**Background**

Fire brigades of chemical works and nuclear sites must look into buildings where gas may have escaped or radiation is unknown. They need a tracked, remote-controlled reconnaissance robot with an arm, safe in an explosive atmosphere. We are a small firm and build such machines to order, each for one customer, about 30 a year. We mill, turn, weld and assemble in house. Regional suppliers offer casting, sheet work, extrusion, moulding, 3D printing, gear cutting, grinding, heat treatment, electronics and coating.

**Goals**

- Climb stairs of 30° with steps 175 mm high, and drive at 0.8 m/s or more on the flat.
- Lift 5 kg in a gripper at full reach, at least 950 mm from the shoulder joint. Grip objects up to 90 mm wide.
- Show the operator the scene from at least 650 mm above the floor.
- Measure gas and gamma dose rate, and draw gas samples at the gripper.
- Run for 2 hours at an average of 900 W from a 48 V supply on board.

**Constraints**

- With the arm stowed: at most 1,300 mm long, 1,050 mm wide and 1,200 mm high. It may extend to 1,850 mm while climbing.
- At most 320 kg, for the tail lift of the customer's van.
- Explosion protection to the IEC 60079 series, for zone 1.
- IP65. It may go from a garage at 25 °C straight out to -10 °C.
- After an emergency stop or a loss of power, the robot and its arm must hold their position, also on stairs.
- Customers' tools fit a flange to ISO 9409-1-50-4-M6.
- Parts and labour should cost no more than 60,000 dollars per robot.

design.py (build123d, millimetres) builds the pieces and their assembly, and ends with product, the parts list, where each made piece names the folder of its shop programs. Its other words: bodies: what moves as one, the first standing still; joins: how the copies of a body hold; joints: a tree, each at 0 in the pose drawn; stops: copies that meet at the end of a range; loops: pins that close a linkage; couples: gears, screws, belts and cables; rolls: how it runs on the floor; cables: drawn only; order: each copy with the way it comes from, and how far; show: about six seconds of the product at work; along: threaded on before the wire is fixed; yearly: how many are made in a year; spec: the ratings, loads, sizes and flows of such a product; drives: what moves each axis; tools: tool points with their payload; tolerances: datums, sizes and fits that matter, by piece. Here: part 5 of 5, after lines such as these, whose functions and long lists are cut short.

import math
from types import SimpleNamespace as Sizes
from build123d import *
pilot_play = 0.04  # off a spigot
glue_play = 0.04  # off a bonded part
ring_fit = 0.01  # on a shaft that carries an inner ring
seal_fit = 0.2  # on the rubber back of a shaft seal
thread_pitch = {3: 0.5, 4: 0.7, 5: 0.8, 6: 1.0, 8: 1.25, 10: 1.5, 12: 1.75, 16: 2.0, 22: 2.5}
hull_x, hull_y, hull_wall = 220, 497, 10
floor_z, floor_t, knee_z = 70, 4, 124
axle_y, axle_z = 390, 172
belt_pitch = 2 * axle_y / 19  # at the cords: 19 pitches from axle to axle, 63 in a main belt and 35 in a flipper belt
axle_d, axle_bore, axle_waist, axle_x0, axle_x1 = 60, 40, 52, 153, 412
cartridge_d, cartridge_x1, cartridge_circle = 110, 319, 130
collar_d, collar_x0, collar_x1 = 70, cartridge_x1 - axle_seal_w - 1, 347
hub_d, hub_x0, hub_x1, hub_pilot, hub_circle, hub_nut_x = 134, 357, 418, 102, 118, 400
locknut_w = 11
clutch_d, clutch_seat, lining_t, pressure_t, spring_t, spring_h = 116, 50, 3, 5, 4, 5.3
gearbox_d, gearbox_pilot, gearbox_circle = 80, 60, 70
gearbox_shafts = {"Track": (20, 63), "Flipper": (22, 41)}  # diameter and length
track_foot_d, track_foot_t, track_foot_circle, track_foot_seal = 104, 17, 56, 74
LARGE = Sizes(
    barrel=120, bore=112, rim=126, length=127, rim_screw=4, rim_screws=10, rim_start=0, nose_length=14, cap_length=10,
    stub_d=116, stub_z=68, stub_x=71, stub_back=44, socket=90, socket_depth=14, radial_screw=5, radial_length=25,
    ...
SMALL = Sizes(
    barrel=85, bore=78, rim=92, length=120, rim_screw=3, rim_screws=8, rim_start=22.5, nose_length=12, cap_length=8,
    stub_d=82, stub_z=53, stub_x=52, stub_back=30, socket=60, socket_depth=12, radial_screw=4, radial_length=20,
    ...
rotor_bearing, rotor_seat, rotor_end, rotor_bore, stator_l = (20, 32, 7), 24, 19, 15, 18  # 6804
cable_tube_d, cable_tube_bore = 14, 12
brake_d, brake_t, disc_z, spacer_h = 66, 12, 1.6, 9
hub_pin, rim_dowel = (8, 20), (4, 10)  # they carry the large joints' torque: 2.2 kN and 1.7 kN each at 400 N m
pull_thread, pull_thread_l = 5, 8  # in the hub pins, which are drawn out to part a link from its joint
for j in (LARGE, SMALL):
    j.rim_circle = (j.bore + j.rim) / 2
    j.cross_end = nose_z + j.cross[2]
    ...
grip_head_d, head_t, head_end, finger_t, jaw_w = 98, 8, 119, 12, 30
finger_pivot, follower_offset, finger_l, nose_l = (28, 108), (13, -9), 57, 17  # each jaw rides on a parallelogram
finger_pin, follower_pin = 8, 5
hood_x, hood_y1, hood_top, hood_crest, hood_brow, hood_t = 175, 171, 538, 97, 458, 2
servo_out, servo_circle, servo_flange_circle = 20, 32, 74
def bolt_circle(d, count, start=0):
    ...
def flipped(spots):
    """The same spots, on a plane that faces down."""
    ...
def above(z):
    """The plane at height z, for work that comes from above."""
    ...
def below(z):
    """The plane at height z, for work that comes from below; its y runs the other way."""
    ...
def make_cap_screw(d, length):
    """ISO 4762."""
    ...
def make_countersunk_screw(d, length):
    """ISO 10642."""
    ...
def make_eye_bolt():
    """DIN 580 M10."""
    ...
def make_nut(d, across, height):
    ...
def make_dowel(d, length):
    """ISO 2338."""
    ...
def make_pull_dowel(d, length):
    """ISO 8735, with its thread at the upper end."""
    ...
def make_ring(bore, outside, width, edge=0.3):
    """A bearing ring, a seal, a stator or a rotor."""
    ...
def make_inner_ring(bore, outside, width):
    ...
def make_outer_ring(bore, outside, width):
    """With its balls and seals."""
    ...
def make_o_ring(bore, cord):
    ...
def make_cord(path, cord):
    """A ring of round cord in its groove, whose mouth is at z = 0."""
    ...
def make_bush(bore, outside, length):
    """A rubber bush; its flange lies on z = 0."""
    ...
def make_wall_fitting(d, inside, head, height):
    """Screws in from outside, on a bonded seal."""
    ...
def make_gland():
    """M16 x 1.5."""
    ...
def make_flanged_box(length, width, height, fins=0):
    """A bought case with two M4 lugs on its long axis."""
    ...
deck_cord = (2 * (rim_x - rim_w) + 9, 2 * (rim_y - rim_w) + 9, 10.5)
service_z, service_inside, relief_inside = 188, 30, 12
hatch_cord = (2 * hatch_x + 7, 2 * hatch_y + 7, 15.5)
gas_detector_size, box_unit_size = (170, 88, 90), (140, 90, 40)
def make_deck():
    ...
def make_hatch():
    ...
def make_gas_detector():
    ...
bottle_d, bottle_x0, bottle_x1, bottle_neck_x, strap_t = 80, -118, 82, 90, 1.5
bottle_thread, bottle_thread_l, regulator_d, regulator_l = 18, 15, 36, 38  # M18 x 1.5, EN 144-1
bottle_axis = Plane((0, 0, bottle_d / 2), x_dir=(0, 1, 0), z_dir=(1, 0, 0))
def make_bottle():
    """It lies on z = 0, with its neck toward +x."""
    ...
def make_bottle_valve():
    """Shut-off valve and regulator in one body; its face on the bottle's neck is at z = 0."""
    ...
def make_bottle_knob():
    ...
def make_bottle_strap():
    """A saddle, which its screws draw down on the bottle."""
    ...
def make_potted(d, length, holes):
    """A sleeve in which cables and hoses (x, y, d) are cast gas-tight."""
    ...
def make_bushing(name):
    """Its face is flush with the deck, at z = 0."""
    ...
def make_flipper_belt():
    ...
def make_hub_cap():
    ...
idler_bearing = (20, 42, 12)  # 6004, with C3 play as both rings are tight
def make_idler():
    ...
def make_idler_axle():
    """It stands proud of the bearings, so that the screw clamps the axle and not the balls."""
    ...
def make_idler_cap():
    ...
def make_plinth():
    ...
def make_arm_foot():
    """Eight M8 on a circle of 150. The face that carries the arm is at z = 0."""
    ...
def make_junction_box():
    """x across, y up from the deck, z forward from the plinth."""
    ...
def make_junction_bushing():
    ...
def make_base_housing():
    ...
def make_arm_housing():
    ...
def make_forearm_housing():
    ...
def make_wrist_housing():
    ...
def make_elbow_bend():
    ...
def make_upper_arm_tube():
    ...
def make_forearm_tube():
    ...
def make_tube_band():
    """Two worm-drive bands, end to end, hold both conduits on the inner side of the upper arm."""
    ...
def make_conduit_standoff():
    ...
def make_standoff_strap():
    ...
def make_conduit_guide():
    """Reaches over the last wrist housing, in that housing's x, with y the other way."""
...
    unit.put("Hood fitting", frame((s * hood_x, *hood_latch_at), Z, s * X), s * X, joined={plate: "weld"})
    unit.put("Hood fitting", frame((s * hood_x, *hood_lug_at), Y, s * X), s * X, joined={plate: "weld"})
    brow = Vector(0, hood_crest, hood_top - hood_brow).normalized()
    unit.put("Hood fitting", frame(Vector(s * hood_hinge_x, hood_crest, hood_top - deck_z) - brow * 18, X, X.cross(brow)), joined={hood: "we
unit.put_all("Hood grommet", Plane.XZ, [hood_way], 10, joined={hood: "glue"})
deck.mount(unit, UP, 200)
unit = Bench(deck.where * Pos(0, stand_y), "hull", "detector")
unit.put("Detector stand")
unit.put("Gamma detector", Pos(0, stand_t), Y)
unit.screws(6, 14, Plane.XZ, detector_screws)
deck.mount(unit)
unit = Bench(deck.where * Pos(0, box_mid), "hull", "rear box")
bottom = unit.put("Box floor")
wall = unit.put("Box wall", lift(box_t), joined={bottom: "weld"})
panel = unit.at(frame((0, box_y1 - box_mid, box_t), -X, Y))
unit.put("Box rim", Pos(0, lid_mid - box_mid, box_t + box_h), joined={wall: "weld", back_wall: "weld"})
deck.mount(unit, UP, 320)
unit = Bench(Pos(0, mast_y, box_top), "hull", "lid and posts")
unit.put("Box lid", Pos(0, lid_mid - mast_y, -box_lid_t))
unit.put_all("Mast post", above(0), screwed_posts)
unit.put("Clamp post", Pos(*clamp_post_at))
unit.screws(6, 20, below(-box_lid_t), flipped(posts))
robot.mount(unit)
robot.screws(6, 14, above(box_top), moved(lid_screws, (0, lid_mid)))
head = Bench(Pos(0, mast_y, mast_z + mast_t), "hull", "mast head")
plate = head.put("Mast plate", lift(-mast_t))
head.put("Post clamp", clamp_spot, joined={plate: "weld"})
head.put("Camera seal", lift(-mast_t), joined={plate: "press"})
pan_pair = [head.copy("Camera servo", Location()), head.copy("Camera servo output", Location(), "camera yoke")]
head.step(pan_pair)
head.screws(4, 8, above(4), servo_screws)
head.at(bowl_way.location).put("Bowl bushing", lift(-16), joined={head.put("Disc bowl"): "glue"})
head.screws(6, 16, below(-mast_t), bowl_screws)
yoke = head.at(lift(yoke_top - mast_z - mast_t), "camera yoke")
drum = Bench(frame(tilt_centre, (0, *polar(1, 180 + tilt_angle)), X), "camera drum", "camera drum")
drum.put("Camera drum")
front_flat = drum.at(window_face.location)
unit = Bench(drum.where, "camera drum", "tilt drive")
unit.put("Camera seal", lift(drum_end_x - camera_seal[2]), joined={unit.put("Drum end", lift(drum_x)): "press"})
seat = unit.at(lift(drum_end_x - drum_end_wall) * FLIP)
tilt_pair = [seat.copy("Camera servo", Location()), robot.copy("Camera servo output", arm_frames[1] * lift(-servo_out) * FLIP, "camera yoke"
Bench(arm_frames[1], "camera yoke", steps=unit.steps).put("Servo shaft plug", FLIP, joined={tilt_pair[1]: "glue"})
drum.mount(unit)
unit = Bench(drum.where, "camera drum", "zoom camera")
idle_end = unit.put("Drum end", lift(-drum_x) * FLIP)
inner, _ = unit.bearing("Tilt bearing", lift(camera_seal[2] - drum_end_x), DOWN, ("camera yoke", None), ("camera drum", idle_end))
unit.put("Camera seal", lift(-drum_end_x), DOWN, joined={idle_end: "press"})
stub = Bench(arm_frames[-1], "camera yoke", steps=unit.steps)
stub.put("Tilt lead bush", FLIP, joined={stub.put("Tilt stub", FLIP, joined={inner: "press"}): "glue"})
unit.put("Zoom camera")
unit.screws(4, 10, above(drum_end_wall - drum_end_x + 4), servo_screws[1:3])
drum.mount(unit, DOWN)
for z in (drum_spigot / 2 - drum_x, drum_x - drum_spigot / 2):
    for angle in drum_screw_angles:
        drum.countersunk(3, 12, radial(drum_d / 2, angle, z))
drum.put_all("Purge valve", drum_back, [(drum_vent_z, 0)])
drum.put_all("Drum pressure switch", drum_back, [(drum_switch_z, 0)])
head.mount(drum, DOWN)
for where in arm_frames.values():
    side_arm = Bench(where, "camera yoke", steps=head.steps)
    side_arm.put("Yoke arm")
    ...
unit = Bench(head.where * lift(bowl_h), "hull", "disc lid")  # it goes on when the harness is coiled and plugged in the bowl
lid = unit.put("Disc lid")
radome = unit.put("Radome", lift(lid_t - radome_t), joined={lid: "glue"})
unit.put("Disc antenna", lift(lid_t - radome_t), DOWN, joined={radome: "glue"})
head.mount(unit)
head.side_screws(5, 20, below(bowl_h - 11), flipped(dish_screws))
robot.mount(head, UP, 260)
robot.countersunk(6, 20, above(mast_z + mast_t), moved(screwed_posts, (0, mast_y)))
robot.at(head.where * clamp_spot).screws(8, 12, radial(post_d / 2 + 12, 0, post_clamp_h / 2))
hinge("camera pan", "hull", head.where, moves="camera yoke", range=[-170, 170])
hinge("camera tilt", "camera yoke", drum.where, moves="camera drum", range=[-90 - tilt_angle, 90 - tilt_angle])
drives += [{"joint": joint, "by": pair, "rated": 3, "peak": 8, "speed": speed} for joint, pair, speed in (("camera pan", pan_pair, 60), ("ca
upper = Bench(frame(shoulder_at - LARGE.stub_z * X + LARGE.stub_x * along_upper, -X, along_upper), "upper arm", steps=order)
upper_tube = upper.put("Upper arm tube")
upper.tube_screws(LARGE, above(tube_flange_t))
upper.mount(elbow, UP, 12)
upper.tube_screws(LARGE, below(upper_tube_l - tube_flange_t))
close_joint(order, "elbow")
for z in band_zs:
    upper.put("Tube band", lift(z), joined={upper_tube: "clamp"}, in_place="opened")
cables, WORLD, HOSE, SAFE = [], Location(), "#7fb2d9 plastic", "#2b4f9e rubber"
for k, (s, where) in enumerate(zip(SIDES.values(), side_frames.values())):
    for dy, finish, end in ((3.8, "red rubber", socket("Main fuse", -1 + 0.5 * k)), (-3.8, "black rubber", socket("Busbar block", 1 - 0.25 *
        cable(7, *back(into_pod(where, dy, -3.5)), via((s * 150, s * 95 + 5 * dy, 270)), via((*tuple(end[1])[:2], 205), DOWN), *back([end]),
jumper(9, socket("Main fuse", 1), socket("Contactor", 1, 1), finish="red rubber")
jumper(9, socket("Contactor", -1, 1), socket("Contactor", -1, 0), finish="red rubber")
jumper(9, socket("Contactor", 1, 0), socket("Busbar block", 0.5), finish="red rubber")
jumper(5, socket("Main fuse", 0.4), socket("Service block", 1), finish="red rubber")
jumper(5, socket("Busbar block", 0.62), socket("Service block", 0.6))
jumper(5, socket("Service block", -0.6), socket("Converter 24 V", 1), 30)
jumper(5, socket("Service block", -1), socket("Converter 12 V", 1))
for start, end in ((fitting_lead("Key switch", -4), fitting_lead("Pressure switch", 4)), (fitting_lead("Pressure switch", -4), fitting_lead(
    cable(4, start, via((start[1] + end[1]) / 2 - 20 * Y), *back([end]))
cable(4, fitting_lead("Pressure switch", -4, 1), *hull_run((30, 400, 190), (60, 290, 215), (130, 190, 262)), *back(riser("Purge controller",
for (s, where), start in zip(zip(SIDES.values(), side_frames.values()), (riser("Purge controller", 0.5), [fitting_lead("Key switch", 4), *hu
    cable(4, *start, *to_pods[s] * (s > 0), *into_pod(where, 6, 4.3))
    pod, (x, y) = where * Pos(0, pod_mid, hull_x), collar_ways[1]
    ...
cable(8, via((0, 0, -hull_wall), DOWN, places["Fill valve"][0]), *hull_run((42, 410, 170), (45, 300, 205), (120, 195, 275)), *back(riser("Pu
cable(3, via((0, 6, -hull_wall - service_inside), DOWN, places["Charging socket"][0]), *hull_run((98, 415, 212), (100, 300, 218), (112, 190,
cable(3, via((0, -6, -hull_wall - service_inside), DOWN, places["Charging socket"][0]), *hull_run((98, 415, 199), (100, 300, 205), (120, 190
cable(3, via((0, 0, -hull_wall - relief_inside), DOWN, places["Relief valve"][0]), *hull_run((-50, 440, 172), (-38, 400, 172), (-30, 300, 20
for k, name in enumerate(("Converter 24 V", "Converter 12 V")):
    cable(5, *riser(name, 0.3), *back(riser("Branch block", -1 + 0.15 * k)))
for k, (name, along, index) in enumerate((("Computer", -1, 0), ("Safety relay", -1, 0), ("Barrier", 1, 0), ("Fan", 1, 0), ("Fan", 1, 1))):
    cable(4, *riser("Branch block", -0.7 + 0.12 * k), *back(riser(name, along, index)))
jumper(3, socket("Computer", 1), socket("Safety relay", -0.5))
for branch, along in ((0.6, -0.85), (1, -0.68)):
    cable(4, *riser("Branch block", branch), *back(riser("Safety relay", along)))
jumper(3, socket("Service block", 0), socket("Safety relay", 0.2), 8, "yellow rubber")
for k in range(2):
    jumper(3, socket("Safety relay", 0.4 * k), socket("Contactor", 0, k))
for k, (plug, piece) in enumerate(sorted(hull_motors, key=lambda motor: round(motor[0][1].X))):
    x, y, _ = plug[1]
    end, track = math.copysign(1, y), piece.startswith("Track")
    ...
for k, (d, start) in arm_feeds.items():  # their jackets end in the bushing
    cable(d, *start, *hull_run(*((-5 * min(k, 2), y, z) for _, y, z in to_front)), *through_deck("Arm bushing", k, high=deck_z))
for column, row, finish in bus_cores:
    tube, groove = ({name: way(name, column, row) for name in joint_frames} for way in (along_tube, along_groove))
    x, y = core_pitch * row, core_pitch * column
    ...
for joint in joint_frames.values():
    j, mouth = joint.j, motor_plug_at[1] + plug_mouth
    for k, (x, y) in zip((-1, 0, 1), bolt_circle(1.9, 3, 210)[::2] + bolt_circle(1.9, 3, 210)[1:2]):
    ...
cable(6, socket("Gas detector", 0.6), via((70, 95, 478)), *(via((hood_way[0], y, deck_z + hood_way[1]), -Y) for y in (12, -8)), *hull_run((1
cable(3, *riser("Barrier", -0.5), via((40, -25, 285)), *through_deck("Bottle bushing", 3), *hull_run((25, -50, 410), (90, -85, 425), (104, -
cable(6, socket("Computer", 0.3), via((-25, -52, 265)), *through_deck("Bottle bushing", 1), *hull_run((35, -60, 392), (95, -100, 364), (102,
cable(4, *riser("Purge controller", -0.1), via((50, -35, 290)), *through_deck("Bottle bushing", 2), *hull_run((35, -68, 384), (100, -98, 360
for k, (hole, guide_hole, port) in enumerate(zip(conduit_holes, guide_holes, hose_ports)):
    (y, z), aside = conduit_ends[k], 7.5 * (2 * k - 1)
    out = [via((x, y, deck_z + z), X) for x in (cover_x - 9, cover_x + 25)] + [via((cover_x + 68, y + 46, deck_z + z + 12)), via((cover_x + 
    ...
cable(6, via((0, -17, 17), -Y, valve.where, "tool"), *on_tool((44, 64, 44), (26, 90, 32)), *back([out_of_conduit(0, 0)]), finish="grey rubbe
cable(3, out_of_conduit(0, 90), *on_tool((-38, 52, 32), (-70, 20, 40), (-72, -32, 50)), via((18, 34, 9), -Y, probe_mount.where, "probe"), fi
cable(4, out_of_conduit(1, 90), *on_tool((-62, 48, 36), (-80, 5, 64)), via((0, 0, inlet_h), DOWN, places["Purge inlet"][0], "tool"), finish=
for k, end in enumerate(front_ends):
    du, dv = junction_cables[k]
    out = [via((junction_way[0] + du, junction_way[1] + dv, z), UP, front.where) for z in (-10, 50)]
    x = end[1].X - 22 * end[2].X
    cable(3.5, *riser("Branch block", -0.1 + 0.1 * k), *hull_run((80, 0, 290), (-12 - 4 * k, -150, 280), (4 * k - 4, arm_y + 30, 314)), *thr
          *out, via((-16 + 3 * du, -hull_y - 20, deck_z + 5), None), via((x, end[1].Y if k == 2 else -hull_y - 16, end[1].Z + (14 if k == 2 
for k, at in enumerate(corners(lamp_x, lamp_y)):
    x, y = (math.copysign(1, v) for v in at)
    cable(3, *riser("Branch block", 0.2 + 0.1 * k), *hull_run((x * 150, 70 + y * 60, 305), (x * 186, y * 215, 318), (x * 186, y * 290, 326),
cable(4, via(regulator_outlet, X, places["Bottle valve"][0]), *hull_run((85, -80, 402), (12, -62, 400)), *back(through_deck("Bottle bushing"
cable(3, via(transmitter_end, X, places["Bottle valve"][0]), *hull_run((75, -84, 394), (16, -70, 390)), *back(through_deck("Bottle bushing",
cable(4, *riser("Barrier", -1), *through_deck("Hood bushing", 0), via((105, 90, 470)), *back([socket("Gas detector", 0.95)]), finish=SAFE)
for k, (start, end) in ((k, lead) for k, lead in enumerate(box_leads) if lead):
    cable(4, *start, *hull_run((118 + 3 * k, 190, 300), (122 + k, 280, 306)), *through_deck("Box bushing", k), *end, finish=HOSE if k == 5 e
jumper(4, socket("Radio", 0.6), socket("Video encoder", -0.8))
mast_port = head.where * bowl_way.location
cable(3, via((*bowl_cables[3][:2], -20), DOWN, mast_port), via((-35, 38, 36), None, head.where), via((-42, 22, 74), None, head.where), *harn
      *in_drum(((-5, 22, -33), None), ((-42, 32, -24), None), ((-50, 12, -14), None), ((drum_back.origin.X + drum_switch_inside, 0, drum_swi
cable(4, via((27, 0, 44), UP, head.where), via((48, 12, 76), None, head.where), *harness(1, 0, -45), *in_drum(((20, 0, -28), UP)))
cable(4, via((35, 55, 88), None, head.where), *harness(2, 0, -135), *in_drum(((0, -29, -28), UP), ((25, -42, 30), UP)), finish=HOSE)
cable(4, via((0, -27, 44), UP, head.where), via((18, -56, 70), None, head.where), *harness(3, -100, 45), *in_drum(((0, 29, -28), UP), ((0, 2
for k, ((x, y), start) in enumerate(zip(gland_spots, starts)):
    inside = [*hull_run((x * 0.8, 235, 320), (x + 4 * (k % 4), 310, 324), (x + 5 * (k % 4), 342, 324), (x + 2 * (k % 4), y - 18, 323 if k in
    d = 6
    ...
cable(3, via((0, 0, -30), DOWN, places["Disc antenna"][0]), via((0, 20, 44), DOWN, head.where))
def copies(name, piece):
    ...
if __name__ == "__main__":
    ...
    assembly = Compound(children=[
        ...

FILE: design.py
        *copies("Idler", make_idler()),  # Idler
        *copies("Idler bearing inner ring", make_inner_ring(*idler_bearing)),  # Idler bearing inner ring
        *copies("Idler bearing outer ring", make_outer_ring(*idler_bearing)),  # Idler bearing outer ring
        *copies("Idler axle", make_idler_axle()),  # Idler axle
        *copies("Idler cap", make_idler_cap()),  # Idler cap
        *copies("Hub cap", make_hub_cap()),  # Hub cap
        *copies("Flipper belt", make_flipper_belt()),  # Flipper belt
        *copies("Sensor bracket", make_sensor_bracket()),  # Sensor bracket
        *copies("Front scanner", make_front_scanner()),  # Front scanner
        *copies("Antenna bracket", make_antenna_bracket()),  # Antenna bracket
        *copies("Whip antenna", make_whip_antenna()),  # Whip antenna
        *copies("Front lamp", make_front_lamp()),  # Front lamp
        *copies("Key switch", make_wall_fitting(22, service_inside, 24, 14)),  # Key switch
        *copies("Charging socket", make_wall_fitting(22, service_inside, 26, 24)),  # Charging socket
        *copies("Pressure switch", make_wall_fitting(22, service_inside, 16, 12)),  # Pressure switch
        *copies("Fill valve", make_wall_fitting(16, 0, 12, 26)),  # Fill valve
        *copies("Relief valve", make_wall_fitting(16, relief_inside, 19, 24)),  # Relief valve
        *copies("Tow eye", make_eye_bolt()),  # Tow eye
        *copies("Deck", make_deck()),  # Deck
        *copies("Arm bushing", make_bushing("Arm bushing")),  # Arm bushing
        *copies("Bottle bushing", make_bushing("Bottle bushing")),  # Bottle bushing
        *copies("Hood bushing", make_bushing("Hood bushing")),  # Hood bushing
        *copies("Box bushing", make_bushing("Box bushing")),  # Box bushing
        *copies("Deck seal", make_cord(deck_cord, 3)),  # Deck seal
        *copies("Deck lamp", make_deck_lamp()),  # Deck lamp
        *copies("Deck lamp lens", make_lamp_lens()),  # Deck lamp lens
        *copies("Cable gland", make_gland()),  # Cable gland
        *copies("Plinth", make_plinth()),  # Plinth
        *copies("Junction box", make_junction_box()),  # Junction box
        *copies("Junction bushing", make_junction_bushing()),  # Junction bushing
        *copies("Arm foot", make_arm_foot()),  # Arm foot
        *copies("Large output hub", make_large_output_hub()),  # Large output hub
        *copies("Large crossed roller inner ring", make_inner_ring(*LARGE.cross)),  # Large crossed roller inner ring
        *copies("Large crossed roller outer ring", make_outer_ring(*LARGE.cross)),  # Large crossed roller outer ring
        *copies("Large bearing housing", make_large_bearing_housing()),  # Large bearing housing
        *copies("Large inner clamp", make_large_inner_clamp()),  # Large inner clamp
        *copies("Large flexspline", make_flexspline(LARGE)),  # Large flexspline
        *copies("Large cable tube", make_large_cable_tube()),  # Large cable tube
        *copies("Large circular spline", make_circular_spline(LARGE)),  # Large circular spline
        *copies("Large rotor shaft", make_large_rotor_shaft()),  # Large rotor shaft
        *copies("Large rotor", make_ring(rotor_seat, LARGE.stator[1] - 1, stator_l)),  # Large rotor
        *copies("Rotor bearing inner ring", make_inner_ring(*rotor_bearing)),  # Rotor bearing inner ring
        *copies("Rotor bearing outer ring", make_outer_ring(*rotor_bearing)),  # Rotor bearing outer ring
        *copies("Large motor housing", make_large_motor_housing()),  # Large motor housing
        *copies("Large stator", make_ring(LARGE.stator[1], LARGE.stator[0] - glue_play, stator_l)),  # Large stator
        *copies("Large end shield", make_large_end_shield()),  # Large end shield
        *copies("Motor lead bush", make_ring(lead_bush_bore, lead_hole - glue_play, LARGE.brake_z - LARGE.shield_z)),  # Motor lead bush
        *copies("Large wave generator", make_wave_generator(LARGE)),  # Large wave generator
        *copies("Brake hub", make_brake_hub()),  # Brake hub
        *copies("Brake", make_brake_body()),  # Brake
        *copies("Brake disc", make_brake_disc()),  # Brake disc
        *copies("Board spacer", make_board_spacer()),  # Board spacer
        *copies("Motor encoder ring", make_motor_encoder()),  # Motor encoder ring
        *copies("Output encoder ring", make_ring(cable_tube_d + glue_play, 28, 1.5, 0.2)),  # Output encoder ring
        *copies("Encoder head", make_encoder_head()),  # Encoder head
        *copies("Driver board", make_driver_board()),  # Driver board
        *copies("Base housing", make_base_housing()),  # Base housing
        *copies("Dowel 4x10", make_dowel(*rim_dowel)),  # Dowel 4x10
        *copies("Hub pin", make_pull_dowel(*hub_pin)),  # Hub pin
        *copies("Large clamp ring", make_large_clamp_ring()),  # Large clamp ring
        *copies("Large output seal", make_ring(LARGE.socket - pilot_play, LARGE.seal + seal_fit, seal_t)),  # Large output seal
        *copies("Large cap", make_large_cap()),  # Large cap
        *copies("Large cap seal", make_o_ring(LARGE.bore - 4, o_ring_cord)),  # Large cap seal
        *copies("Arm housing", make_arm_housing()),  # Arm housing
        *copies("Small output hub", make_small_output_hub()),  # Small output hub
        *copies("Small crossed roller inner ring", make_inner_ring(*SMALL.cross)),  # Small crossed roller inner ring
        *copies("Small crossed roller outer ring", make_outer_ring(*SMALL.cross)),  # Small crossed roller outer ring
        *copies("Small bearing housing", make_small_bearing_housing()),  # Small bearing housing
        *copies("Small inner clamp", make_small_inner_clamp()),  # Small inner clamp
        *copies("Small flexspline", make_flexspline(SMALL)),  # Small flexspline
        *copies("Small cable tube", make_small_cable_tube()),  # Small cable tube
        *copies("Small circular spline", make_circular_spline(SMALL)),  # Small circular spline
        *copies("Small rotor shaft", make_small_rotor_shaft()),  # Small rotor shaft
        *copies("Small rotor", make_ring(rotor_seat, SMALL.stator[1] - 1, stator_l)),  # Small rotor
        *copies("Small motor housing", make_small_motor_housing()),  # Small motor housing
        *copies("Small stator", make_ring(SMALL.stator[1], SMALL.stator[0] - glue_play, stator_l)),  # Small stator
        *copies("Small end shield", make_small_end_shield()),  # Small end shield
        *copies("Small wave generator", make_wave_generator(SMALL)),  # Small wave generator
        *copies("Forearm housing", make_forearm_housing()),  # Forearm housing
        *copies("Small clamp ring", make_small_clamp_ring()),  # Small clamp ring
        *copies("Small output seal", make_ring(SMALL.socket - pilot_play, SMALL.seal + seal_fit, seal_t)),  # Small output seal
        *copies("Small cap", make_small_cap()),  # Small cap
        *copies("Small cap seal", make_o_ring(SMALL.bore - 4, o_ring_cord)),  # Small cap seal
        *copies("Wrist housing", make_wrist_housing()),  # Wrist housing
        *copies("Tool flange", make_tool_flange()),  # Tool flange
        *copies("Gripper body", make_gripper_body()),  # Gripper body
        *copies("Dowel 6x12", make_dowel(6, 12)),  # Dowel 6x12
        *copies("Gripper head", make_gripper_head()),  # Gripper head
        *copies("Grip gearmotor", make_grip_gearmotor()),  # Grip gearmotor
        *copies("Grip screw", make_grip_screw()),  # Grip screw
        *copies("Grip spool", make_grip_spool()),  # Grip spool
        *copies("Finger", make_finger()),  # Finger
        *copies("Finger pad", make_finger_pad()),  # Finger pad
        *copies("Finger pin", make_dowel(finger_pin, jaw_w)),  # Finger pin
        *copies("Follower", make_follower()),  # Follower
        *copies("Follower pin", make_dowel(follower_pin, jaw_w)),  # Follower pin
        *copies("Jaw", make_jaw()),  # Jaw
        *copies("Tool camera", make_tool_camera()),  # Tool camera
        *copies("Tool probe", make_tool_probe()),  # Tool probe
        *copies("Purge valve", make_purge_valve()),  # Purge valve
        *copies("Purge inlet", make_purge_inlet()),  # Purge inlet
        *copies("Conduit end", make_conduit_end()),  # Conduit end
        *copies("Sample valve", make_sample_valve()),  # Sample valve
        *copies("Sample valve knob", make_valve_knob()),  # Sample valve knob
        *copies("Conduit guide", make_conduit_guide()),  # Conduit guide
        *copies("Elbow bend", make_elbow_bend()),  # Elbow bend
        *copies("Forearm tube", make_forearm_tube()),  # Forearm tube
        *copies("Conduit standoff", make_conduit_standoff()),  # Conduit standoff
        *copies("Standoff strap", make_standoff_strap()),  # Standoff strap
        *copies("Hatch seal", make_cord(hatch_cord, 2)),  # Hatch seal
        *copies("Hatch", make_hatch()),  # Hatch
        *copies("Nitrogen bottle", make_bottle()),  # Nitrogen bottle
        *copies("Bottle valve", make_bottle_valve()),  # Bottle valve
        *copies("Bottle valve knob", make_bottle_knob()),  # Bottle valve knob
        *copies("Bottle strap", make_bottle_strap()),  # Bottle strap
        *copies("Radio", make_flanged_box(*box_unit_size, 7)),  # Radio
        *copies("Gas detector", make_gas_detector()),  # Gas detector
        *copies("Bottle cover", make_bottle_cover()),  # Bottle cover
        *copies("Conduit gland", make_conduit_gland()),  # Conduit gland
        *copies("Conduit gland nut", make_nut(20, 24, conduit_nut_t)),  # Conduit gland nut
        *copies("Hood", make_hood()),  # Hood
        *copies("Hood grommet", make_bush(6, hood_way_d - glue_play, hood_t + 2)),  # Hood grommet
        *copies("Left hood side", make_left_hood_side()),  # Left hood side
        *copies("Hood fitting", make_hood_fitting()),  # Hood fitting
        *copies("Right hood side", make_right_hood_side()),  # Right hood side
        *copies("Detector stand", make_detector_stand()),  # Detector stand
        *copies("Gamma detector", make_gamma_detector()),  # Gamma detector
        *copies("Box floor", make_box_floor()),  # Box floor
        *copies("Box wall", make_box_wall()),  # Box wall
        *copies("Box back", make_box_back()),  # Box back
        *copies("Box rim", make_box_rim()),  # Box rim
        *copies("Stop button", make_stop_button()),  # Stop button
        *copies("Stop button nut", make_nut(22, 28, 6)),  # Stop button nut
        *copies("Video encoder", make_flanged_box(*box_unit_size, 7)),  # Video encoder
        *copies("Box lid", make_box_lid()),  # Box lid
        *copies("Mast post", make_mast_post()),  # Mast post
        *copies("Clamp post", make_clamp_post()),  # Clamp post
        *copies("Mast plate", make_mast_plate()),  # Mast plate
        *copies("Post clamp", make_post_clamp()),  # Post clamp
        *copies("Camera seal", make_ring(camera_seal[0], camera_seal[1] + seal_fit, camera_seal[2])),  # Camera seal
        *copies("Camera servo", make_camera_servo()),  # Camera servo
        *copies("Camera servo output", make_camera_servo_output()),  # Camera servo output
        *copies("Disc bowl", make_disc_bowl()),  # Disc bowl
        *copies("Bowl bushing", make_potted(bowl_way_d, 30, bowl_cables)),  # Bowl bushing
        *copies("Disc lid", make_disc_lid()),  # Disc lid
        *copies("Radome", make_radome()),  # Radome
        *copies("Disc antenna", make_disc_antenna()),  # Disc antenna
        *copies("Camera neck", make_camera_neck()),  # Camera neck
        *copies("Camera yoke", make_camera_yoke()),  # Camera yoke
        *copies("Pan lead bush", make_potted(16, neck_floor + 5, head_lines)),  # Pan lead bush
        *copies("Camera drum", make_camera_drum()),  # Camera drum
        *copies("Camera window", make_camera_window()),  # Camera window
        *copies("Window seal", make_o_ring(window_seal, 2)),  # Window seal
        *copies("Window cushion", make_ring(cushion_bore, pane_d, cushion_t)),  # Window cushion
        *copies("Window frame", make_window_frame()),  # Window frame
        *copies("Drum pressure switch", make_drum_switch()),  # Drum pressure switch
        *copies("Drum end", make_drum_end()),  # Drum end
        *copies("Tilt bearing inner ring", make_inner_ring(*tilt_bearing)),  # Tilt bearing inner ring
        *copies("Tilt bearing outer ring", make_outer_ring(*tilt_bearing)),  # Tilt bearing outer ring
        *copies("Tilt stub", make_tilt_stub()),  # Tilt stub
        *copies("Tilt lead bush", make_potted(14, tilt_stub_l, head_lines)),  # Tilt lead bush
        *copies("Servo shaft plug", make_potted(14, 10, [])),  # Servo shaft plug
        *copies("Zoom camera", make_zoom_camera()),  # Zoom camera
        *copies("Yoke arm", make_yoke_arm()),  # Yoke arm
        *copies("Yoke cover", make_yoke_cover()),  # Yoke cover
        *copies("Upper arm tube", make_upper_arm_tube()),  # Upper arm tube
        *copies("Tube band", make_tube_band()),  # Tube band
        *copies("Countersunk screw M3x12", make_countersunk_screw(3, 12)),  # Countersunk screw M3x12
        *copies("Countersunk screw M4x20", make_countersunk_screw(4, 20)),  # Countersunk screw M4x20
        *copies("Countersunk screw M5x25", make_countersunk_screw(5, 25)),  # Countersunk screw M5x25
        *copies("Countersunk screw M6x20", make_countersunk_screw(6, 20)),  # Countersunk screw M6x20
        *copies("Countersunk screw M8x16", make_countersunk_screw(8, 16)),  # Countersunk screw M8x16
        *copies("Screw M3x6", make_cap_screw(3, 6)),  # Screw M3x6
        *copies("Screw M3x8", make_cap_screw(3, 8)),  # Screw M3x8
        *copies("Screw M3x12", make_cap_screw(3, 12)),  # Screw M3x12
        *copies("Screw M4x8", make_cap_screw(4, 8)),  # Screw M4x8
        *copies("Screw M4x10", make_cap_screw(4, 10)),  # Screw M4x10
        *copies("Screw M4x12", make_cap_screw(4, 12)),  # Screw M4x12
        *copies("Screw M4x14", make_cap_screw(4, 14)),  # Screw M4x14
        *copies("Screw M4x16", make_cap_screw(4, 16)),  # Screw M4x16
        *copies("Screw M4x25", make_cap_screw(4, 25)),  # Screw M4x25
        *copies("Screw M4x30", make_cap_screw(4, 30)),  # Screw M4x30
        *copies("Screw M4x35", make_cap_screw(4, 35)),  # Screw M4x35
        *copies("Screw M4x55", make_cap_screw(4, 55)),  # Screw M4x55
        *copies("Screw M5x8", make_cap_screw(5, 8)),  # Screw M5x8
        *copies("Screw M5x10", make_cap_screw(5, 10)),  # Screw M5x10
        *copies("Screw M5x12", make_cap_screw(5, 12)),  # Screw M5x12
        *copies("Screw M5x16", make_cap_screw(5, 16)),  # Screw M5x16
        *copies("Screw M5x20", make_cap_screw(5, 20)),  # Screw M5x20
        *copies("Screw M5x70", make_cap_screw(5, 70)),  # Screw M5x70
        *copies("Screw M6x10", make_cap_screw(6, 10)),  # Screw M6x10
        *copies("Screw M6x12", make_cap_screw(6, 12)),  # Screw M6x12
        *copies("Screw M6x14", make_cap_screw(6, 14)),  # Screw M6x14
        *copies("Screw M6x16", make_cap_screw(6, 16)),  # Screw M6x16
        *copies("Screw M6x20", make_cap_screw(6, 20)),  # Screw M6x20
        *copies("Screw M6x25", make_cap_screw(6, 25)),  # Screw M6x25
        *copies("Screw M6x70", make_cap_screw(6, 70)),  # Screw M6x70
        *copies("Screw M8x12", make_cap_screw(8, 12)),  # Screw M8x12
        *copies("Screw M8x16", make_cap_screw(8, 16)),  # Screw M8x16
        *copies("Screw M8x20", make_cap_screw(8, 20)),  # Screw M8x20
        *copies("Screw M8x25", make_cap_screw(8, 25)),  # Screw M8x25
        *copies("Screw M8x80", make_cap_screw(8, 80)),  # Screw M8x80
        *copies("Screw M10x60", make_cap_screw(10, 60)),  # Screw M10x60
        *copies("Screw M10x90", make_cap_screw(10, 90)),  # Screw M10x90
    ])

# ---------------------------------------------------------------- the product

PLATE, SHEET, STRONG, CASTING = "aluminium 6061-T6", "aluminium 5052-H32", "aluminium 7075-T6", "aluminium A356"
STEEL, ALLOY = "mild steel S235", "alloy steel 42CrMo4"
RED, BLACK, GRAPHITE, SLATE, GREY, BARE = "#c22a26 paint", "#202226 paint", "#3d4046 paint", "#4d5866 paint", "#767877 paint", "aluminium"


def made(name, material, finish, **more):
    return {name: {"folder": name.lower().replace(" ", "_"), "material": material, "finish": finish, **more}}


def bought(name, grams, finish="steel", **more):
    return {"bought": name, "grams": grams, "finish": finish, **more}


def rubber(name, grams, material, finish="black rubber", **more):
    return bought(name, grams, finish, material=material, **more)


def tapped(d, plane, spots, depth, pitch=None):
    return [{"male": False, "d": d, "pitch": pitch or thread_pitch[d], "from": point(plane.location, *at), "to": point(plane.location, *at, -depth)} for at in spots]


def held(at, d, size):
    return {"at": list(at), "d": d, "size": size}


def flippers_at(angle):
    """All four, lowered from upright by the same angle."""
    return {f"{corner} flipper": angle if corner.startswith("front") else -angle for corner in corner_frames}


def stud(d, end, pitch, start=0):
    return [{"male": True, "d": d, "pitch": pitch, "from": [0, 0, start], "to": [0, 0, end]}]


track_gearmotor = "brushless servo gearmotor 48 V 1000 W, 70 N m, planetary gearbox 25:1 with a long shaft, with encoder and 24 V spring brake"
flipper_gearmotor = "brushless servo gearmotor 48 V 400 W, 90 N m, planetary gearbox 160:1 with tapered roller output bearings for 6 kN, with encoder and 24 V spring brake"
gearbox_threads = tapped(6, above(0), bolt_circle(gearbox_circle, 4, 45), 12)
idler_bearing_name = "ball bearing 6004-2RS C3, 20 x 42 x 12"
joint_brake = "spring-applied brake 48 V 6 W, 1.6 N m, with a square hub"
grip_gearmotor = "flat brushless motor 48 V 50 W with encoder and CAN driver, planetary gearbox 21:1, 1.4 N m, with an M8 lead screw in thrust bearings"
camera_servo = "hollow-shaft servo actuator 24 V 25 W, 8 N m, with encoder"
sample_valve = "gas sampling valve with filter, M8"
bottle_valve = "bottle valve M18 x 1.5 with hand wheel, gauge, filling nipple, intrinsically safe pressure transmitter 12 V 0.2 W and two-stage regulator for 3 kPa, 5 L/min at most"
deck_lamp = "encapsulated amber signal lamp (Ex mb) 24 V 1 W, M16"
LARGE.cross_name, SMALL.cross_name = "crossed roller bearing RB7013, 70 x 100 x 13", "crossed roller bearing RB4010, 40 x 65 x 10"
LARGE.gear_name, SMALL.gear_name = "strain wave gear size 32, 160:1, high torque", "strain wave gear size 20, 100:1, high torque"
LARGE.motor_name = "frameless brushless motor 48 V 88 x 18, wound for 0.45 N m/A: 2.2 N m at 5 A, 3.6 N m at 8 A"  # x 160 x 0.7 at the joint
SMALL.motor_name = "frameless brushless motor 48 V 100 W, 54 x 18"
bright_screws = ("Screw M6x20", "Screw M6x25", "Screw M8x12")

product = {
    "name": "Tracked explosion-proof reconnaissance robot with arm",
    "yearly": 30,
    "pieces": {
        **made("Hull floor", SHEET, RED),
        **made("Floor rib", PLATE, RED),
        **made("Hull side", PLATE, RED),
        **made("Front wall", PLATE, RED),
        **made("Rear wall", PLATE, RED),
        **made("Hull rim", PLATE, RED),
        **made("Deck", PLATE, RED),
        **made("Hatch", PLATE, RED),
        **made("Battery pod", CASTING, RED),
        **made("Battery pad", "foam", "black rubber"),
        **made("Battery collar", "foam", "black rubber"),
        **made("Axle cartridge", PLATE, BLACK),
        **made("Hollow axle", ALLOY, "blackened steel"),
        **made("Axle spacer", PLATE, BARE),
        **made("Swing shaft", ALLOY, "blackened steel"),
        **made("Thrust washer", "acetal (POM)", "white plastic"),
        **made("Wheel hub", STRONG, BLACK),
        **made("Main wheel", CASTING, BLACK),
        **made("Wheel cover", SHEET, BLACK),
        **made("Flipper wheel", CASTING, GREY),
        **made("Flipper bell", PLATE, BARE),
        **made("Track bell", PLATE, BARE),
        **made("Track foot", PLATE, BARE),
        **made("Flipper pinion", ALLOY, "blackened steel"),
        **made("Flipper gear", ALLOY, "blackened steel"),
        **made("Clutch hub", "steel C45", "blackened steel"),
        **made("Clutch lining", "phenolic laminate", "brown plastic"),
        **made("Pressure plate", "steel C45", "blackened steel"),
        **made("End washer", STEEL, "zinc steel"),
        **made("Angle bracket", SHEET, BARE),
        **made("Roller rail", PLATE, BLACK),
        **made("Rail post", PLATE, BLACK),
        **made("Road wheel", "acetal (POM)", "#55575a plastic"),
        **made("Road axle", "stainless steel 420", "stainless steel"),
        **made("Roller carrier", PLATE, BLACK),
        **made("Roller shelf", PLATE, RED),
        **made("Flipper plate", PLATE, RED),
        **made("Hub plate", "structural steel S355", GRAPHITE),
        **made("Hub boss", "structural steel S355", GRAPHITE),
        **made("Hub cap", PLATE, GRAPHITE),
        **made("Tension plate", STEEL, GRAPHITE),
        **made("Idler slider", STRONG, RED),
        **made("Jack block", PLATE, RED),
        **made("Belt guide", PLATE, RED),
        **made("Idler", "acetal (POM)", "black plastic"),
        **made("Idler axle", "stainless steel 303", "stainless steel"),
        **made("Idler cap", PLATE, RED),
        **made("Plinth", PLATE, BLACK),
        **made("Junction box", PLATE, BLACK),
        **made("Arm foot", PLATE, BLACK),
        **made("Base housing", CASTING, RED),
        **made("Arm housing", CASTING, RED),
        **made("Forearm housing", CASTING, RED),
        **made("Wrist housing", CASTING, RED),
        **made("Elbow bend", CASTING, RED),
        **made("Upper arm tube", PLATE, RED),
        **made("Forearm tube", PLATE, RED),
        **made("Conduit standoff", PLATE, BLACK),
        **made("Standoff strap", PLATE, BLACK),
        **made("Conduit guide", PLATE, GRAPHITE),
        **made("Large cap", PLATE, RED),
        **made("Large clamp ring", PLATE, RED),
        **made("Large bearing housing", PLATE, RED),
        **made("Large output hub", STRONG, BARE),
        **made("Large inner clamp", ALLOY, "blackened steel"),
        **made("Large motor housing", PLATE, BARE),
        **made("Large end shield", PLATE, BARE),
        **made("Large rotor shaft", ALLOY, "blackened steel"),
        **made("Large cable tube", PLATE, BARE),
        **made("Small cap", PLATE, RED),
        **made("Small clamp ring", PLATE, RED),
        **made("Small bearing housing", PLATE, RED),
        **made("Small output hub", STRONG, BARE),
        **made("Small inner clamp", "stainless steel 304", "stainless steel"),
        **made("Small motor housing", PLATE, BARE),
        **made("Small end shield", PLATE, BARE),
        **made("Small rotor shaft", ALLOY, "blackened steel"),
        **made("Small cable tube", PLATE, BARE),
        **made("Driver board", "FR4", "green"),
        **made("Tool flange", PLATE, RED),
        **made("Gripper body", PLATE, SLATE),
        **made("Gripper head", PLATE, BLACK),
        **made("Grip spool", "phosphor bronze", "bronze"),
        **made("Finger", STRONG, BLACK),
        **made("Follower", STRONG, BLACK),
        **made("Jaw", STRONG, BLACK),
        **made("Finger pad", "rubber NBR", "black rubber"),
        **made("Box floor", SHEET, RED),
        **made("Box wall", SHEET, RED),
        **made("Box back", SHEET, RED),
        **made("Box rim", PLATE, RED),
        **made("Box lid", PLATE, RED),
        **made("Hood", SHEET, GRAPHITE),
        **made("Left hood side", SHEET, GRAPHITE),
        **made("Right hood side", SHEET, GRAPHITE),
        **made("Bottle cover", SHEET, "#e9ebee paint"),
        **made("Sensor bracket", SHEET, BLACK),
        **made("Antenna bracket", SHEET, BLACK),
        **made("Detector stand", SHEET, BLACK),
        **made("Tray", SHEET, BARE),
        **made("Mast post", PLATE, BLACK),
        **made("Clamp post", PLATE, BLACK),
        **made("Post clamp", PLATE, BLACK),
        **made("Mast plate", PLATE, BLACK),
        **made("Disc bowl", CASTING, BLACK),
        **made("Disc lid", PLATE, SLATE),
        **made("Radome", "ABS", "#3c4448 plastic"),
        **made("Camera neck", PLATE, BLACK),
        **made("Camera yoke", PLATE, RED),
        **made("Yoke arm", PLATE, RED),
        **made("Yoke cover", PLATE, RED),
        **made("Camera drum", PLATE, BLACK),
        **made("Camera window", "acrylic", "#3a424c plastic"),
        **made("Window frame", PLATE, GRAPHITE),
        **made("Drum end", PLATE, BLACK),
        **made("Tilt stub", PLATE, BARE),
        "Axle bearing cone": bought("tapered roller bearing 32012 X, 60 x 95 x 23", 390),
        "Axle bearing cup": bought("tapered roller bearing 32012 X, 60 x 95 x 23", 200),
        "Axle seal": rubber("rotary shaft seal DIN 3760 70 x 95 x 10 FKM", 55, "rubber FKM"),
        "Needle bearing": bought("needle roller bearing HK3520-2RS, 35 x 42 x 20", 45),
        "Swing seal": rubber("double-lip shaft seal 35 x 42 x 4 FKM", 4, "rubber FKM"),
        "Camera seal": rubber("rotary shaft seal 40 x 52 x 5 FKM", 9, "rubber FKM"),
        "Axle locknut": bought("locknut KM12, M60 x 2, self-locking", 170, threads=tapped(axle_d, above(locknut_w), [(0, 0)], locknut_w, 2)),
        "Clutch nut": bought("locknut KM10, M50 x 1.5, self-locking", 150, threads=tapped(clutch_seat, above(locknut_w), [(0, 0)], locknut_w, 1.5)),
        "Clutch disc spring": bought("disc spring DIN 2093, 100 x 51 x 4", 180, "blackened steel", material="spring steel"),
        "Key 40": bought("parallel key DIN 6885 A 18 x 11 x 40", 56),
        "Key 45": bought("parallel key DIN 6885 A 18 x 11 x 45", 64),
        "Axle sprocket": bought("duplex sprocket 08B-2, 30 teeth, bore 60 with keyway", 1500),
        "Motor sprocket": bought("duplex sprocket 08B-2, 15 teeth, bored for a shrink fit on 20, with keyway", 400),
        "Chain": bought("self-lubricating duplex roller chain 08B-2, 48 links with connecting link", 820, "blackened steel"),
        "Track gearmotor": bought(track_gearmotor, 6300, "black paint", threads=gearbox_threads),
        "Track gearmotor shaft": bought(track_gearmotor, 270, threads=tapped(6, above(gearbox_shafts["Track"][1]), [(0, 0)], 16)),
        "Flipper gearmotor": bought(flipper_gearmotor, 3950, "black paint", threads=gearbox_threads),
        "Flipper gearmotor shaft": bought(flipper_gearmotor, 240),
        "Flipper sensor": bought("contactless absolute angle sensor 24 V 0.5 W, CAN", 25, "black plastic"),
        "Flipper magnet": bought("two-pole ring magnet 28 x 15 x 10 in its holder", 18, "black plastic"),
        "Main belt": rubber(f"endless corded rubber track 120 wide, 63 studs at {belt_pitch:.2f} pitch, antistatic", 5300, "rubber NR", "#4b4e53 rubber"),
        "Flipper belt": rubber(f"endless corded rubber track 66 wide, 35 studs at {belt_pitch:.2f} pitch, antistatic", 1700, "rubber NR", "#4b4e53 rubber"),
        "Battery": bought("encapsulated (Ex mb) LiFePO4 battery 48 V 25 Ah with protection, fuse, thermistor, a charge port behind its own diode, intrinsically safe enable input and keyed socket", 10500, "blue plastic"),
        "Tension post": {"bought": "ROD M16x100"},
        "Tension nut": {"bought": "ISO4035 M16"},
        "Jack screw": {"bought": "ISO4026 M6x30"},
        "Washer M8": {"bought": "ISO7089 M8"},
        "Hexagon screw M8x25": {"bought": "ISO4017 M8x25", "finish": "black zinc flake"},
        "Circlip": bought("circlip DIN 471 12 x 1", 0.5, "stainless steel", material="stainless spring steel 301", flexible=True),
        "Dowel 4x10": {"bought": "ISO2338 4x10"},
        "Dowel 4x14": {"bought": "ISO2338 4x14"},
        "Dowel 5x14": {"bought": "ISO2338 5x14"},
        "Dowel 6x12": {"bought": "ISO2338 6x12"},
        "Pod dowel": {"bought": "ISO2338 8x24"},
        "Hub pin": bought("pull dowel pin ISO 8735 8 x 20, with an M5 thread", 7, threads=tapped(pull_thread, above(hub_pin[1]), [(0, 0)], pull_thread_l)),
        "Finger pin": {"bought": "ISO2338 8x30", "finish": "stainless steel"},
        "Follower pin": {"bought": "ISO2338 5x30", "finish": "stainless steel"},
        "Roller bearing inner ring": {"bought": "BEARING 6201"},
        "Roller bearing outer ring": {"bought": "BEARING 6201"},
        "Idler bearing inner ring": bought(idler_bearing_name, 23),
        "Idler bearing outer ring": bought(idler_bearing_name, 46),
        "Track bearing inner ring": {"bought": "BEARING 6004"},
        "Track bearing outer ring": {"bought": "BEARING 6004"},
        "Rotor bearing inner ring": {"bought": "BEARING 6804"},
        "Rotor bearing outer ring": {"bought": "BEARING 6804"},
        "Tilt bearing inner ring": bought("ball bearing 6807-2RS, 35 x 47 x 7", 11),
        "Tilt bearing outer ring": bought("ball bearing 6807-2RS, 35 x 47 x 7", 18),
        "Large crossed roller inner ring": bought(LARGE.cross_name, 130),
        "Large crossed roller outer ring": bought(LARGE.cross_name, 220),
        "Large flexspline": bought(LARGE.gear_name, 130),
        "Large circular spline": bought(LARGE.gear_name, 430),
        "Large wave generator": bought(LARGE.gear_name, 330),
        "Large stator": bought(LARGE.motor_name, 430, "copper"),
        "Large rotor": bought(LARGE.motor_name, 270),
        "Large output seal": rubber(f"rotary shaft seal {LARGE.socket} x {LARGE.seal} x {seal_t} FKM, made to size", 20, "rubber FKM"),
        "Large cap seal": {"bought": f"ORING {LARGE.bore - 4}x{o_ring_cord}", "material": "rubber FKM"},
        "Small crossed roller inner ring": bought(SMALL.cross_name, 60),
        "Small crossed roller outer ring": bought(SMALL.cross_name, 100),
        "Small flexspline": bought(SMALL.gear_name, 40),
        "Small circular spline": bought(SMALL.gear_name, 150),
        "Small wave generator": bought(SMALL.gear_name, 90),
        "Small stator": bought(SMALL.motor_name, 150, "copper"),
        "Small rotor": bought(SMALL.motor_name, 68),
        "Small output seal": rubber(f"rotary shaft seal {SMALL.socket} x {SMALL.seal} x {seal_t} FKM, made to size", 10, "rubber FKM"),
        "Small cap seal": {"bought": f"ORING {SMALL.bore - 4}x{o_ring_cord}", "material": "rubber FKM"},
        "Brake": bought(joint_brake, 170, "blackened steel"),
        "Brake hub": bought(joint_brake, 16),
        "Brake disc": bought(joint_brake, 4),
        "Motor encoder ring": bought("many-pole nonius encoder ring 42 x 19 on its carrier", 12, "blackened steel"),
        "Output encoder ring": bought("many-pole nonius encoder ring 28 x 14, absolute", 5, "blackened steel"),
        "Encoder head": bought("reading head for two nonius rings, 3.3 V, SPI, with a flat lead", 8, "black plastic"),
        "Board spacer": bought("hexagon spacer M3 x 9 with a long stud", 2, "brass", threads=tapped(3, above(spacer_h), [(0, 0)], 6) + stud(3, -brake_t - 5.5, 0.5)),
        "Tube band": bought("worm-drive band clip DIN 3017, 40-60 x 12, two end to end", 45, "#2a2a2c paint", flexible=True),
        "Grip gearmotor": bought(grip_gearmotor, 440, "aluminium"),
        "Grip screw": bought(grip_gearmotor, 30, threads=stud(8, grip_screw_l, thread_pitch[8], 10)),
        "Tool camera": bought("flameproof tool camera 24 V 4 W with lamp", 380, "#2b2e33 paint", threads=tapped(ferrule_thread, port_face, flipped(hose_ports), ferrule_thread_l + 2, 1.5)),
        "Conduit end": bought("potted conduit end M12 x 1.5 for 14 mm, with side outlets", 25, "chrome", threads=stud(ferrule_thread, -ferrule_thread_l, 1.5)),
        "Sample valve": bought(sample_valve, 45, "chrome", threads=stud(8, -7, 1.25)),
        "Sample valve knob": bought(sample_valve, 3, "red plastic"),
        "Purge valve": bought("check valve with flame filter, opens at 7 kPa, M8", 8, "stainless steel", threads=stud(8, -6, 1.25)),

        "Purge inlet": bought("push-in fitting M8 for a 4 mm hose", 8, "stainless steel", threads=stud(8, -6, 1.25)),
        "Drum pressure switch": bought("electronic pressure switch for an intrinsically safe loop, shuts above 0.2 kPa, M12 x 1.5", 25, "stainless steel", threads=stud(drum_switch_d, -6, 1.5)),
        "Window seal": {"bought": f"ORING {window_seal}x2", "material": "rubber EPDM"},
        "Window cushion": rubber("flat EPDM gasket 50 x 58 x 2, 50 Shore", 2, "rubber EPDM"),
        "Tool probe": bought("intrinsically safe dose-rate probe 12 V 1 W on a folding foot", 280, "#2b2e33 paint"),
        "Camera servo": bought(camera_servo, 380, "aluminium"),
        "Camera servo output": bought(camera_servo, 110, "aluminium", threads=tapped(4, below(-servo_out), servo_out_screws, 12)),
        "Zoom camera": bought("zoom camera block 24 V 5 W", 300, "black plastic"),
        "Disc antenna": bought("satellite positioning antenna with receiver 24 V 2 W", 250, "white plastic"),
        "Gamma detector": bought("intrinsically safe gamma dose-rate detector 12 V 3 W, IP65", 3000, "aluminium", threads=tapped(6, Plane.XZ, detector_screws, 12)),
        "Whip antenna": bought("whip antenna 470 mm on a spring base", 220, "black plastic", threads=tapped(8, below(0), [(0, 0)], 14)),
        "Front scanner": bought("flameproof obstacle laser scanner 12 V 3 W", 300, "#33373d paint", threads=tapped(8, below(0), [(0, 0)], 14)),
        "Front lamp": bought("flameproof driving camera with LED lamp 12 V 6 W", 220, "#26282b paint"),
        "Deck lamp": bought(deck_lamp, 60, "stainless steel", threads=stud(16, -12, 1.5)),
        "Deck lamp lens": bought(deck_lamp, 4, "#f5b400 plastic"),
        "Arm bushing": bought("flameproof potted bushing for a 30 mm hole, 6 cables and a gas way", 40, "brass"),
        "Bottle bushing": bought("flameproof potted bushing for a 30 mm hole, 3 cables and 2 hoses", 40, "brass"),
        "Hood bushing": bought("flameproof potted bushing for a 30 mm hole, 1 cable", 40, "brass"),
        "Box bushing": bought("flameproof potted bushing for a 30 mm hole, 5 cables, a hose and a gas way", 40, "brass"),
        "Junction bushing": bought("potted bushing for a 12 mm hole, 3 cables", 8, "brass"),
        "Battery lead bush": rubber("rubber grommet 20 x 26", 3, "rubber NBR"),
        "Hood grommet": rubber("rubber grommet 6 x 12", 1, "rubber NBR"),
        "Motor lead bush": rubber("silicone grommet sleeve 3.5 x 6", 0.2, "silicone"),
        "Pan lead bush": bought("potted bushing for a 16 mm hole, 3 cables and a hose", 4, "brass"),
        "Tilt lead bush": bought("potted bushing for a 14 mm hole, 3 cables and a hose", 8, "brass"),
        "Servo shaft plug": bought("blanking plug for a 14 mm hole", 8, "brass"),
        "Bowl bushing": bought("potted bushing for a 24 mm hole, 3 cables and a hose", 30, "#b5452c plastic"),
        "Deck seal": rubber("O-ring of 3 mm cord, spliced to length", 35, "rubber FKM"),
        "Pod seal": rubber("O-ring of 2 mm cord, spliced to the pod's length", 6, "rubber FKM"),
        "Hatch seal": rubber("O-ring of 2 mm cord, spliced to the hatch's length", 4, "rubber FKM"),
        "Track foot seal": {"bought": f"ORING {track_foot_seal}x2", "material": "rubber FKM"},
        "Key switch": bought("key switch 48 V 2 A, IP67, M22 x 1.5", 80, "stainless steel", threads=stud(22, -hull_wall, 1.5)),
        "Charging socket": bought("charging socket 58 V 20 A with pilot contact and screw cap, IP67, M22 x 1.5", 70, "stainless steel", threads=stud(22, -hull_wall, 1.5)),
        "Pressure switch": bought("pressure switch for an intrinsically safe loop, shuts above 0.2 kPa, M22 x 1.5", 75, "stainless steel", threads=stud(22, -hull_wall, 1.5)),
        "Fill valve": bought("self-closing quick coupling for nitrogen, M16 x 1.5", 40, "stainless steel", threads=stud(16, -hull_wall, 1.5)),
        "Relief valve": bought("relief valve with flame filter and intrinsically safe flow switch, opens at 7 kPa, M16 x 1.5", 70, "stainless steel", threads=stud(16, -hull_wall, 1.5)),
        "Nitrogen bottle": bought("composite bottle 0.7 L, 300 bar, neck M18 x 1.5", 950, "black paint", threads=tapped(bottle_thread, bottle_axis.offset(bottle_neck_x), [(0, 0)], bottle_thread_l + 3, 1.5)),
        "Bottle valve": bought(bottle_valve, 420, "chrome", threads=stud(bottle_thread, -bottle_thread_l, 1.5)),
        "Bottle valve knob": bought(bottle_valve, 12, "black plastic"),
        "Bottle strap": bought("saddle clamp 80 x 20, rubber lined", 50, "stainless steel"),
        "Tow eye": bought("eye bolt DIN 580 M10", 100, "zinc steel", threads=stud(10, -17, 1.5)),
        "Cable gland": {"bought": "GLAND M16"},
        "Conduit gland": bought("conduit gland M20 x 1.5 for 14 mm", 14, "black plastic", threads=stud(20, -9, 1.5)),
        "Conduit gland nut": bought("locknut M20 x 1.5", 3, "black plastic", threads=tapped(20, above(conduit_nut_t), [(0, 0)], conduit_nut_t, 1.5)),
        "Hood fitting": bought("weld-on aluminium lug 26 x 20", 6, "aluminium", material=PLATE),
        "Stop button": bought("emergency stop button 22 mm with a sealed head, two contacts 24 V 2 A", 70, "red plastic", threads=stud(22, -16, 1.5)),
        "Stop button nut": bought("panel nut M22 x 1.5", 12, threads=tapped(22, above(6), [(0, 0)], 6, 1.5)),
        "Tray mount": rubber("rubber mount 20 x 25, M6 stud and thread", 20, "rubber NR", threads=stud(6, -floor_t, 1) + tapped(6, above(mount_h), [(0, 0)], 8)),
        "Servo driver": bought("servo driver 48 V 30 A, 60 A peak, CAN, with a brake output from its own 24 V input", 420, "#30343a paint"),
        "Computer": bought("fanless computer 24 V 30 W with CAN and inertial sensor", 950, "aluminium"),
        "Converter 24 V": bought("isolated converter 48 V to 24 V 10 A", 320, "aluminium"),
        "Converter 12 V": bought("isolated converter 48 V to 12 V 8 A", 300, "aluminium"),
        "Safety relay": bought("two-channel safety relay 24 V with link watchdog, inhibit input and six 6 A contacts", 220, "yellow plastic"),
        "Contactor": bought("sealed DC contactor 48 V 150 A, coil 24 V, with precharge", 210, "black plastic"),
        "Main fuse": bought("fuse 58 V 125 A in its holder", 90, "black plastic"),
        "Busbar block": bought("two-pole busbar block 48 V 150 A with branch fuses", 160, "grey plastic"),
        "Service block": bought("two-pole block 48 V 40 A with three branch fuses", 110, "grey plastic"),
        "Branch block": bought("block of sixteen 1 A to 5 A fuses for the 24 V and 12 V branches", 120, "grey plastic"),
        "Barrier": bought("four-channel isolating barrier [Ex ia] 12 V 0.3 A", 180, "blue plastic"),
        "Purge controller": bought("purge controller 48 V 10 W, good to 60 V, with flow meter, timer and a valve for each of its five hoses, with a holding contact on an intrinsically safe loop", 350, "grey plastic"),
        "Fan": bought("brushless fan 92 x 25, 24 V 3 W, 80 m3/h, on a foot", 100, "black plastic"),
        "Radio": bought("mesh radio 12 V 15 W, 2 W at its isolated antenna port", 600, "aluminium"),
        "Gas detector": bought("intrinsically safe four-gas detector 12 V 3 W with pump, IP67", 1100, "yellow plastic"),
        "Video encoder": bought("video encoder and switch 12 V 10 W", 450, "aluminium"),
        **{name: {"bought": name.replace("Countersunk screw", "ISO10642"), "finish": "black zinc flake"} for name in places if name.startswith("Countersunk")},
        **{name: {"bought": name.replace("Screw", "ISO4762"), "finish": "stainless steel" if name in bright_screws else "black zinc flake"} for name in places if name.startswith("Screw")},
    },
    "bodies": bodies,
    "joins": joins,
    "joints": joints,
    "stops": probe_stops,
    "couples": couples,
    "loops": finger_loops,
    "drives": drives,
    "rolls": {"along": [0, -1, 0], "wheels": [[f"{corner} wheel", axles[corner].main_wheel] for corner in driven_corners.values()]},
    "tools": [{"on": "Gripper head-1", "at": point(tool_frame, 0, 0, finger_pivot[1] + finger_l + (pad_z0 + pad_z1) / 2), "payload_kg": 5}],
    "cables": cables,
    "order": order,
    "show": [
        {"move": {"roll": 500, **flippers_at(45), "camera pan": -60, "camera tilt": -40}, "seconds": 1.4},
        {"move": {**flippers_at(100), "shoulder": -60, "elbow": 55, "camera pan": 45}, "seconds": 1.2},
        {"move": {"shoulder": -125, "elbow": 120, "wrist 1": 20, "wrist 2": 90, "grip screw": grip_turns[1], "camera pan": 0, "camera tilt": -15}, "seconds": 1.3},
        {"move": {"grip screw": grip_turns[0]}, "seconds": 0.8},
        {"move": {"wrist 3": 180}, "seconds": 0.8},
        {"move": {"base": 60, "shoulder": -90, "elbow": 90, "camera pan": 30}, "seconds": 1.1},
    ],
    "tolerances": {
        "Hull side": {"features": [held((y, 0, hull_wall / 2), cartridge_d, "H7") for y in (-axle_y, axle_y)]},
        "Hollow axle": {"features": [*(held((0, 0, x - axle_x0), axle_d - pilot_play, "h6") for x in (hull_x, hub_x0)), held((0, 0, collar_x0 - 10 - axle_x0), axle_d + 2 * ring_fit, "js6")]},
        "Wheel hub": {"features": [held((0, 0, 30), axle_d, "H7")]},
        "Elbow bend": {"features": [held((0, 0, 3), LARGE.socket, "H7")]},
        "Large output hub": {"features": [held((0, 0, -2), LARGE.socket - pilot_play, "h6")]},
    },
    "spec": {
        "grams": 250000,
        "volts": 48, "watts": 900, "run_hours": 2, "ip": 65,
        "mates": [["Tool flange-1", f"PCD {flange_circle}"]],
    },
}
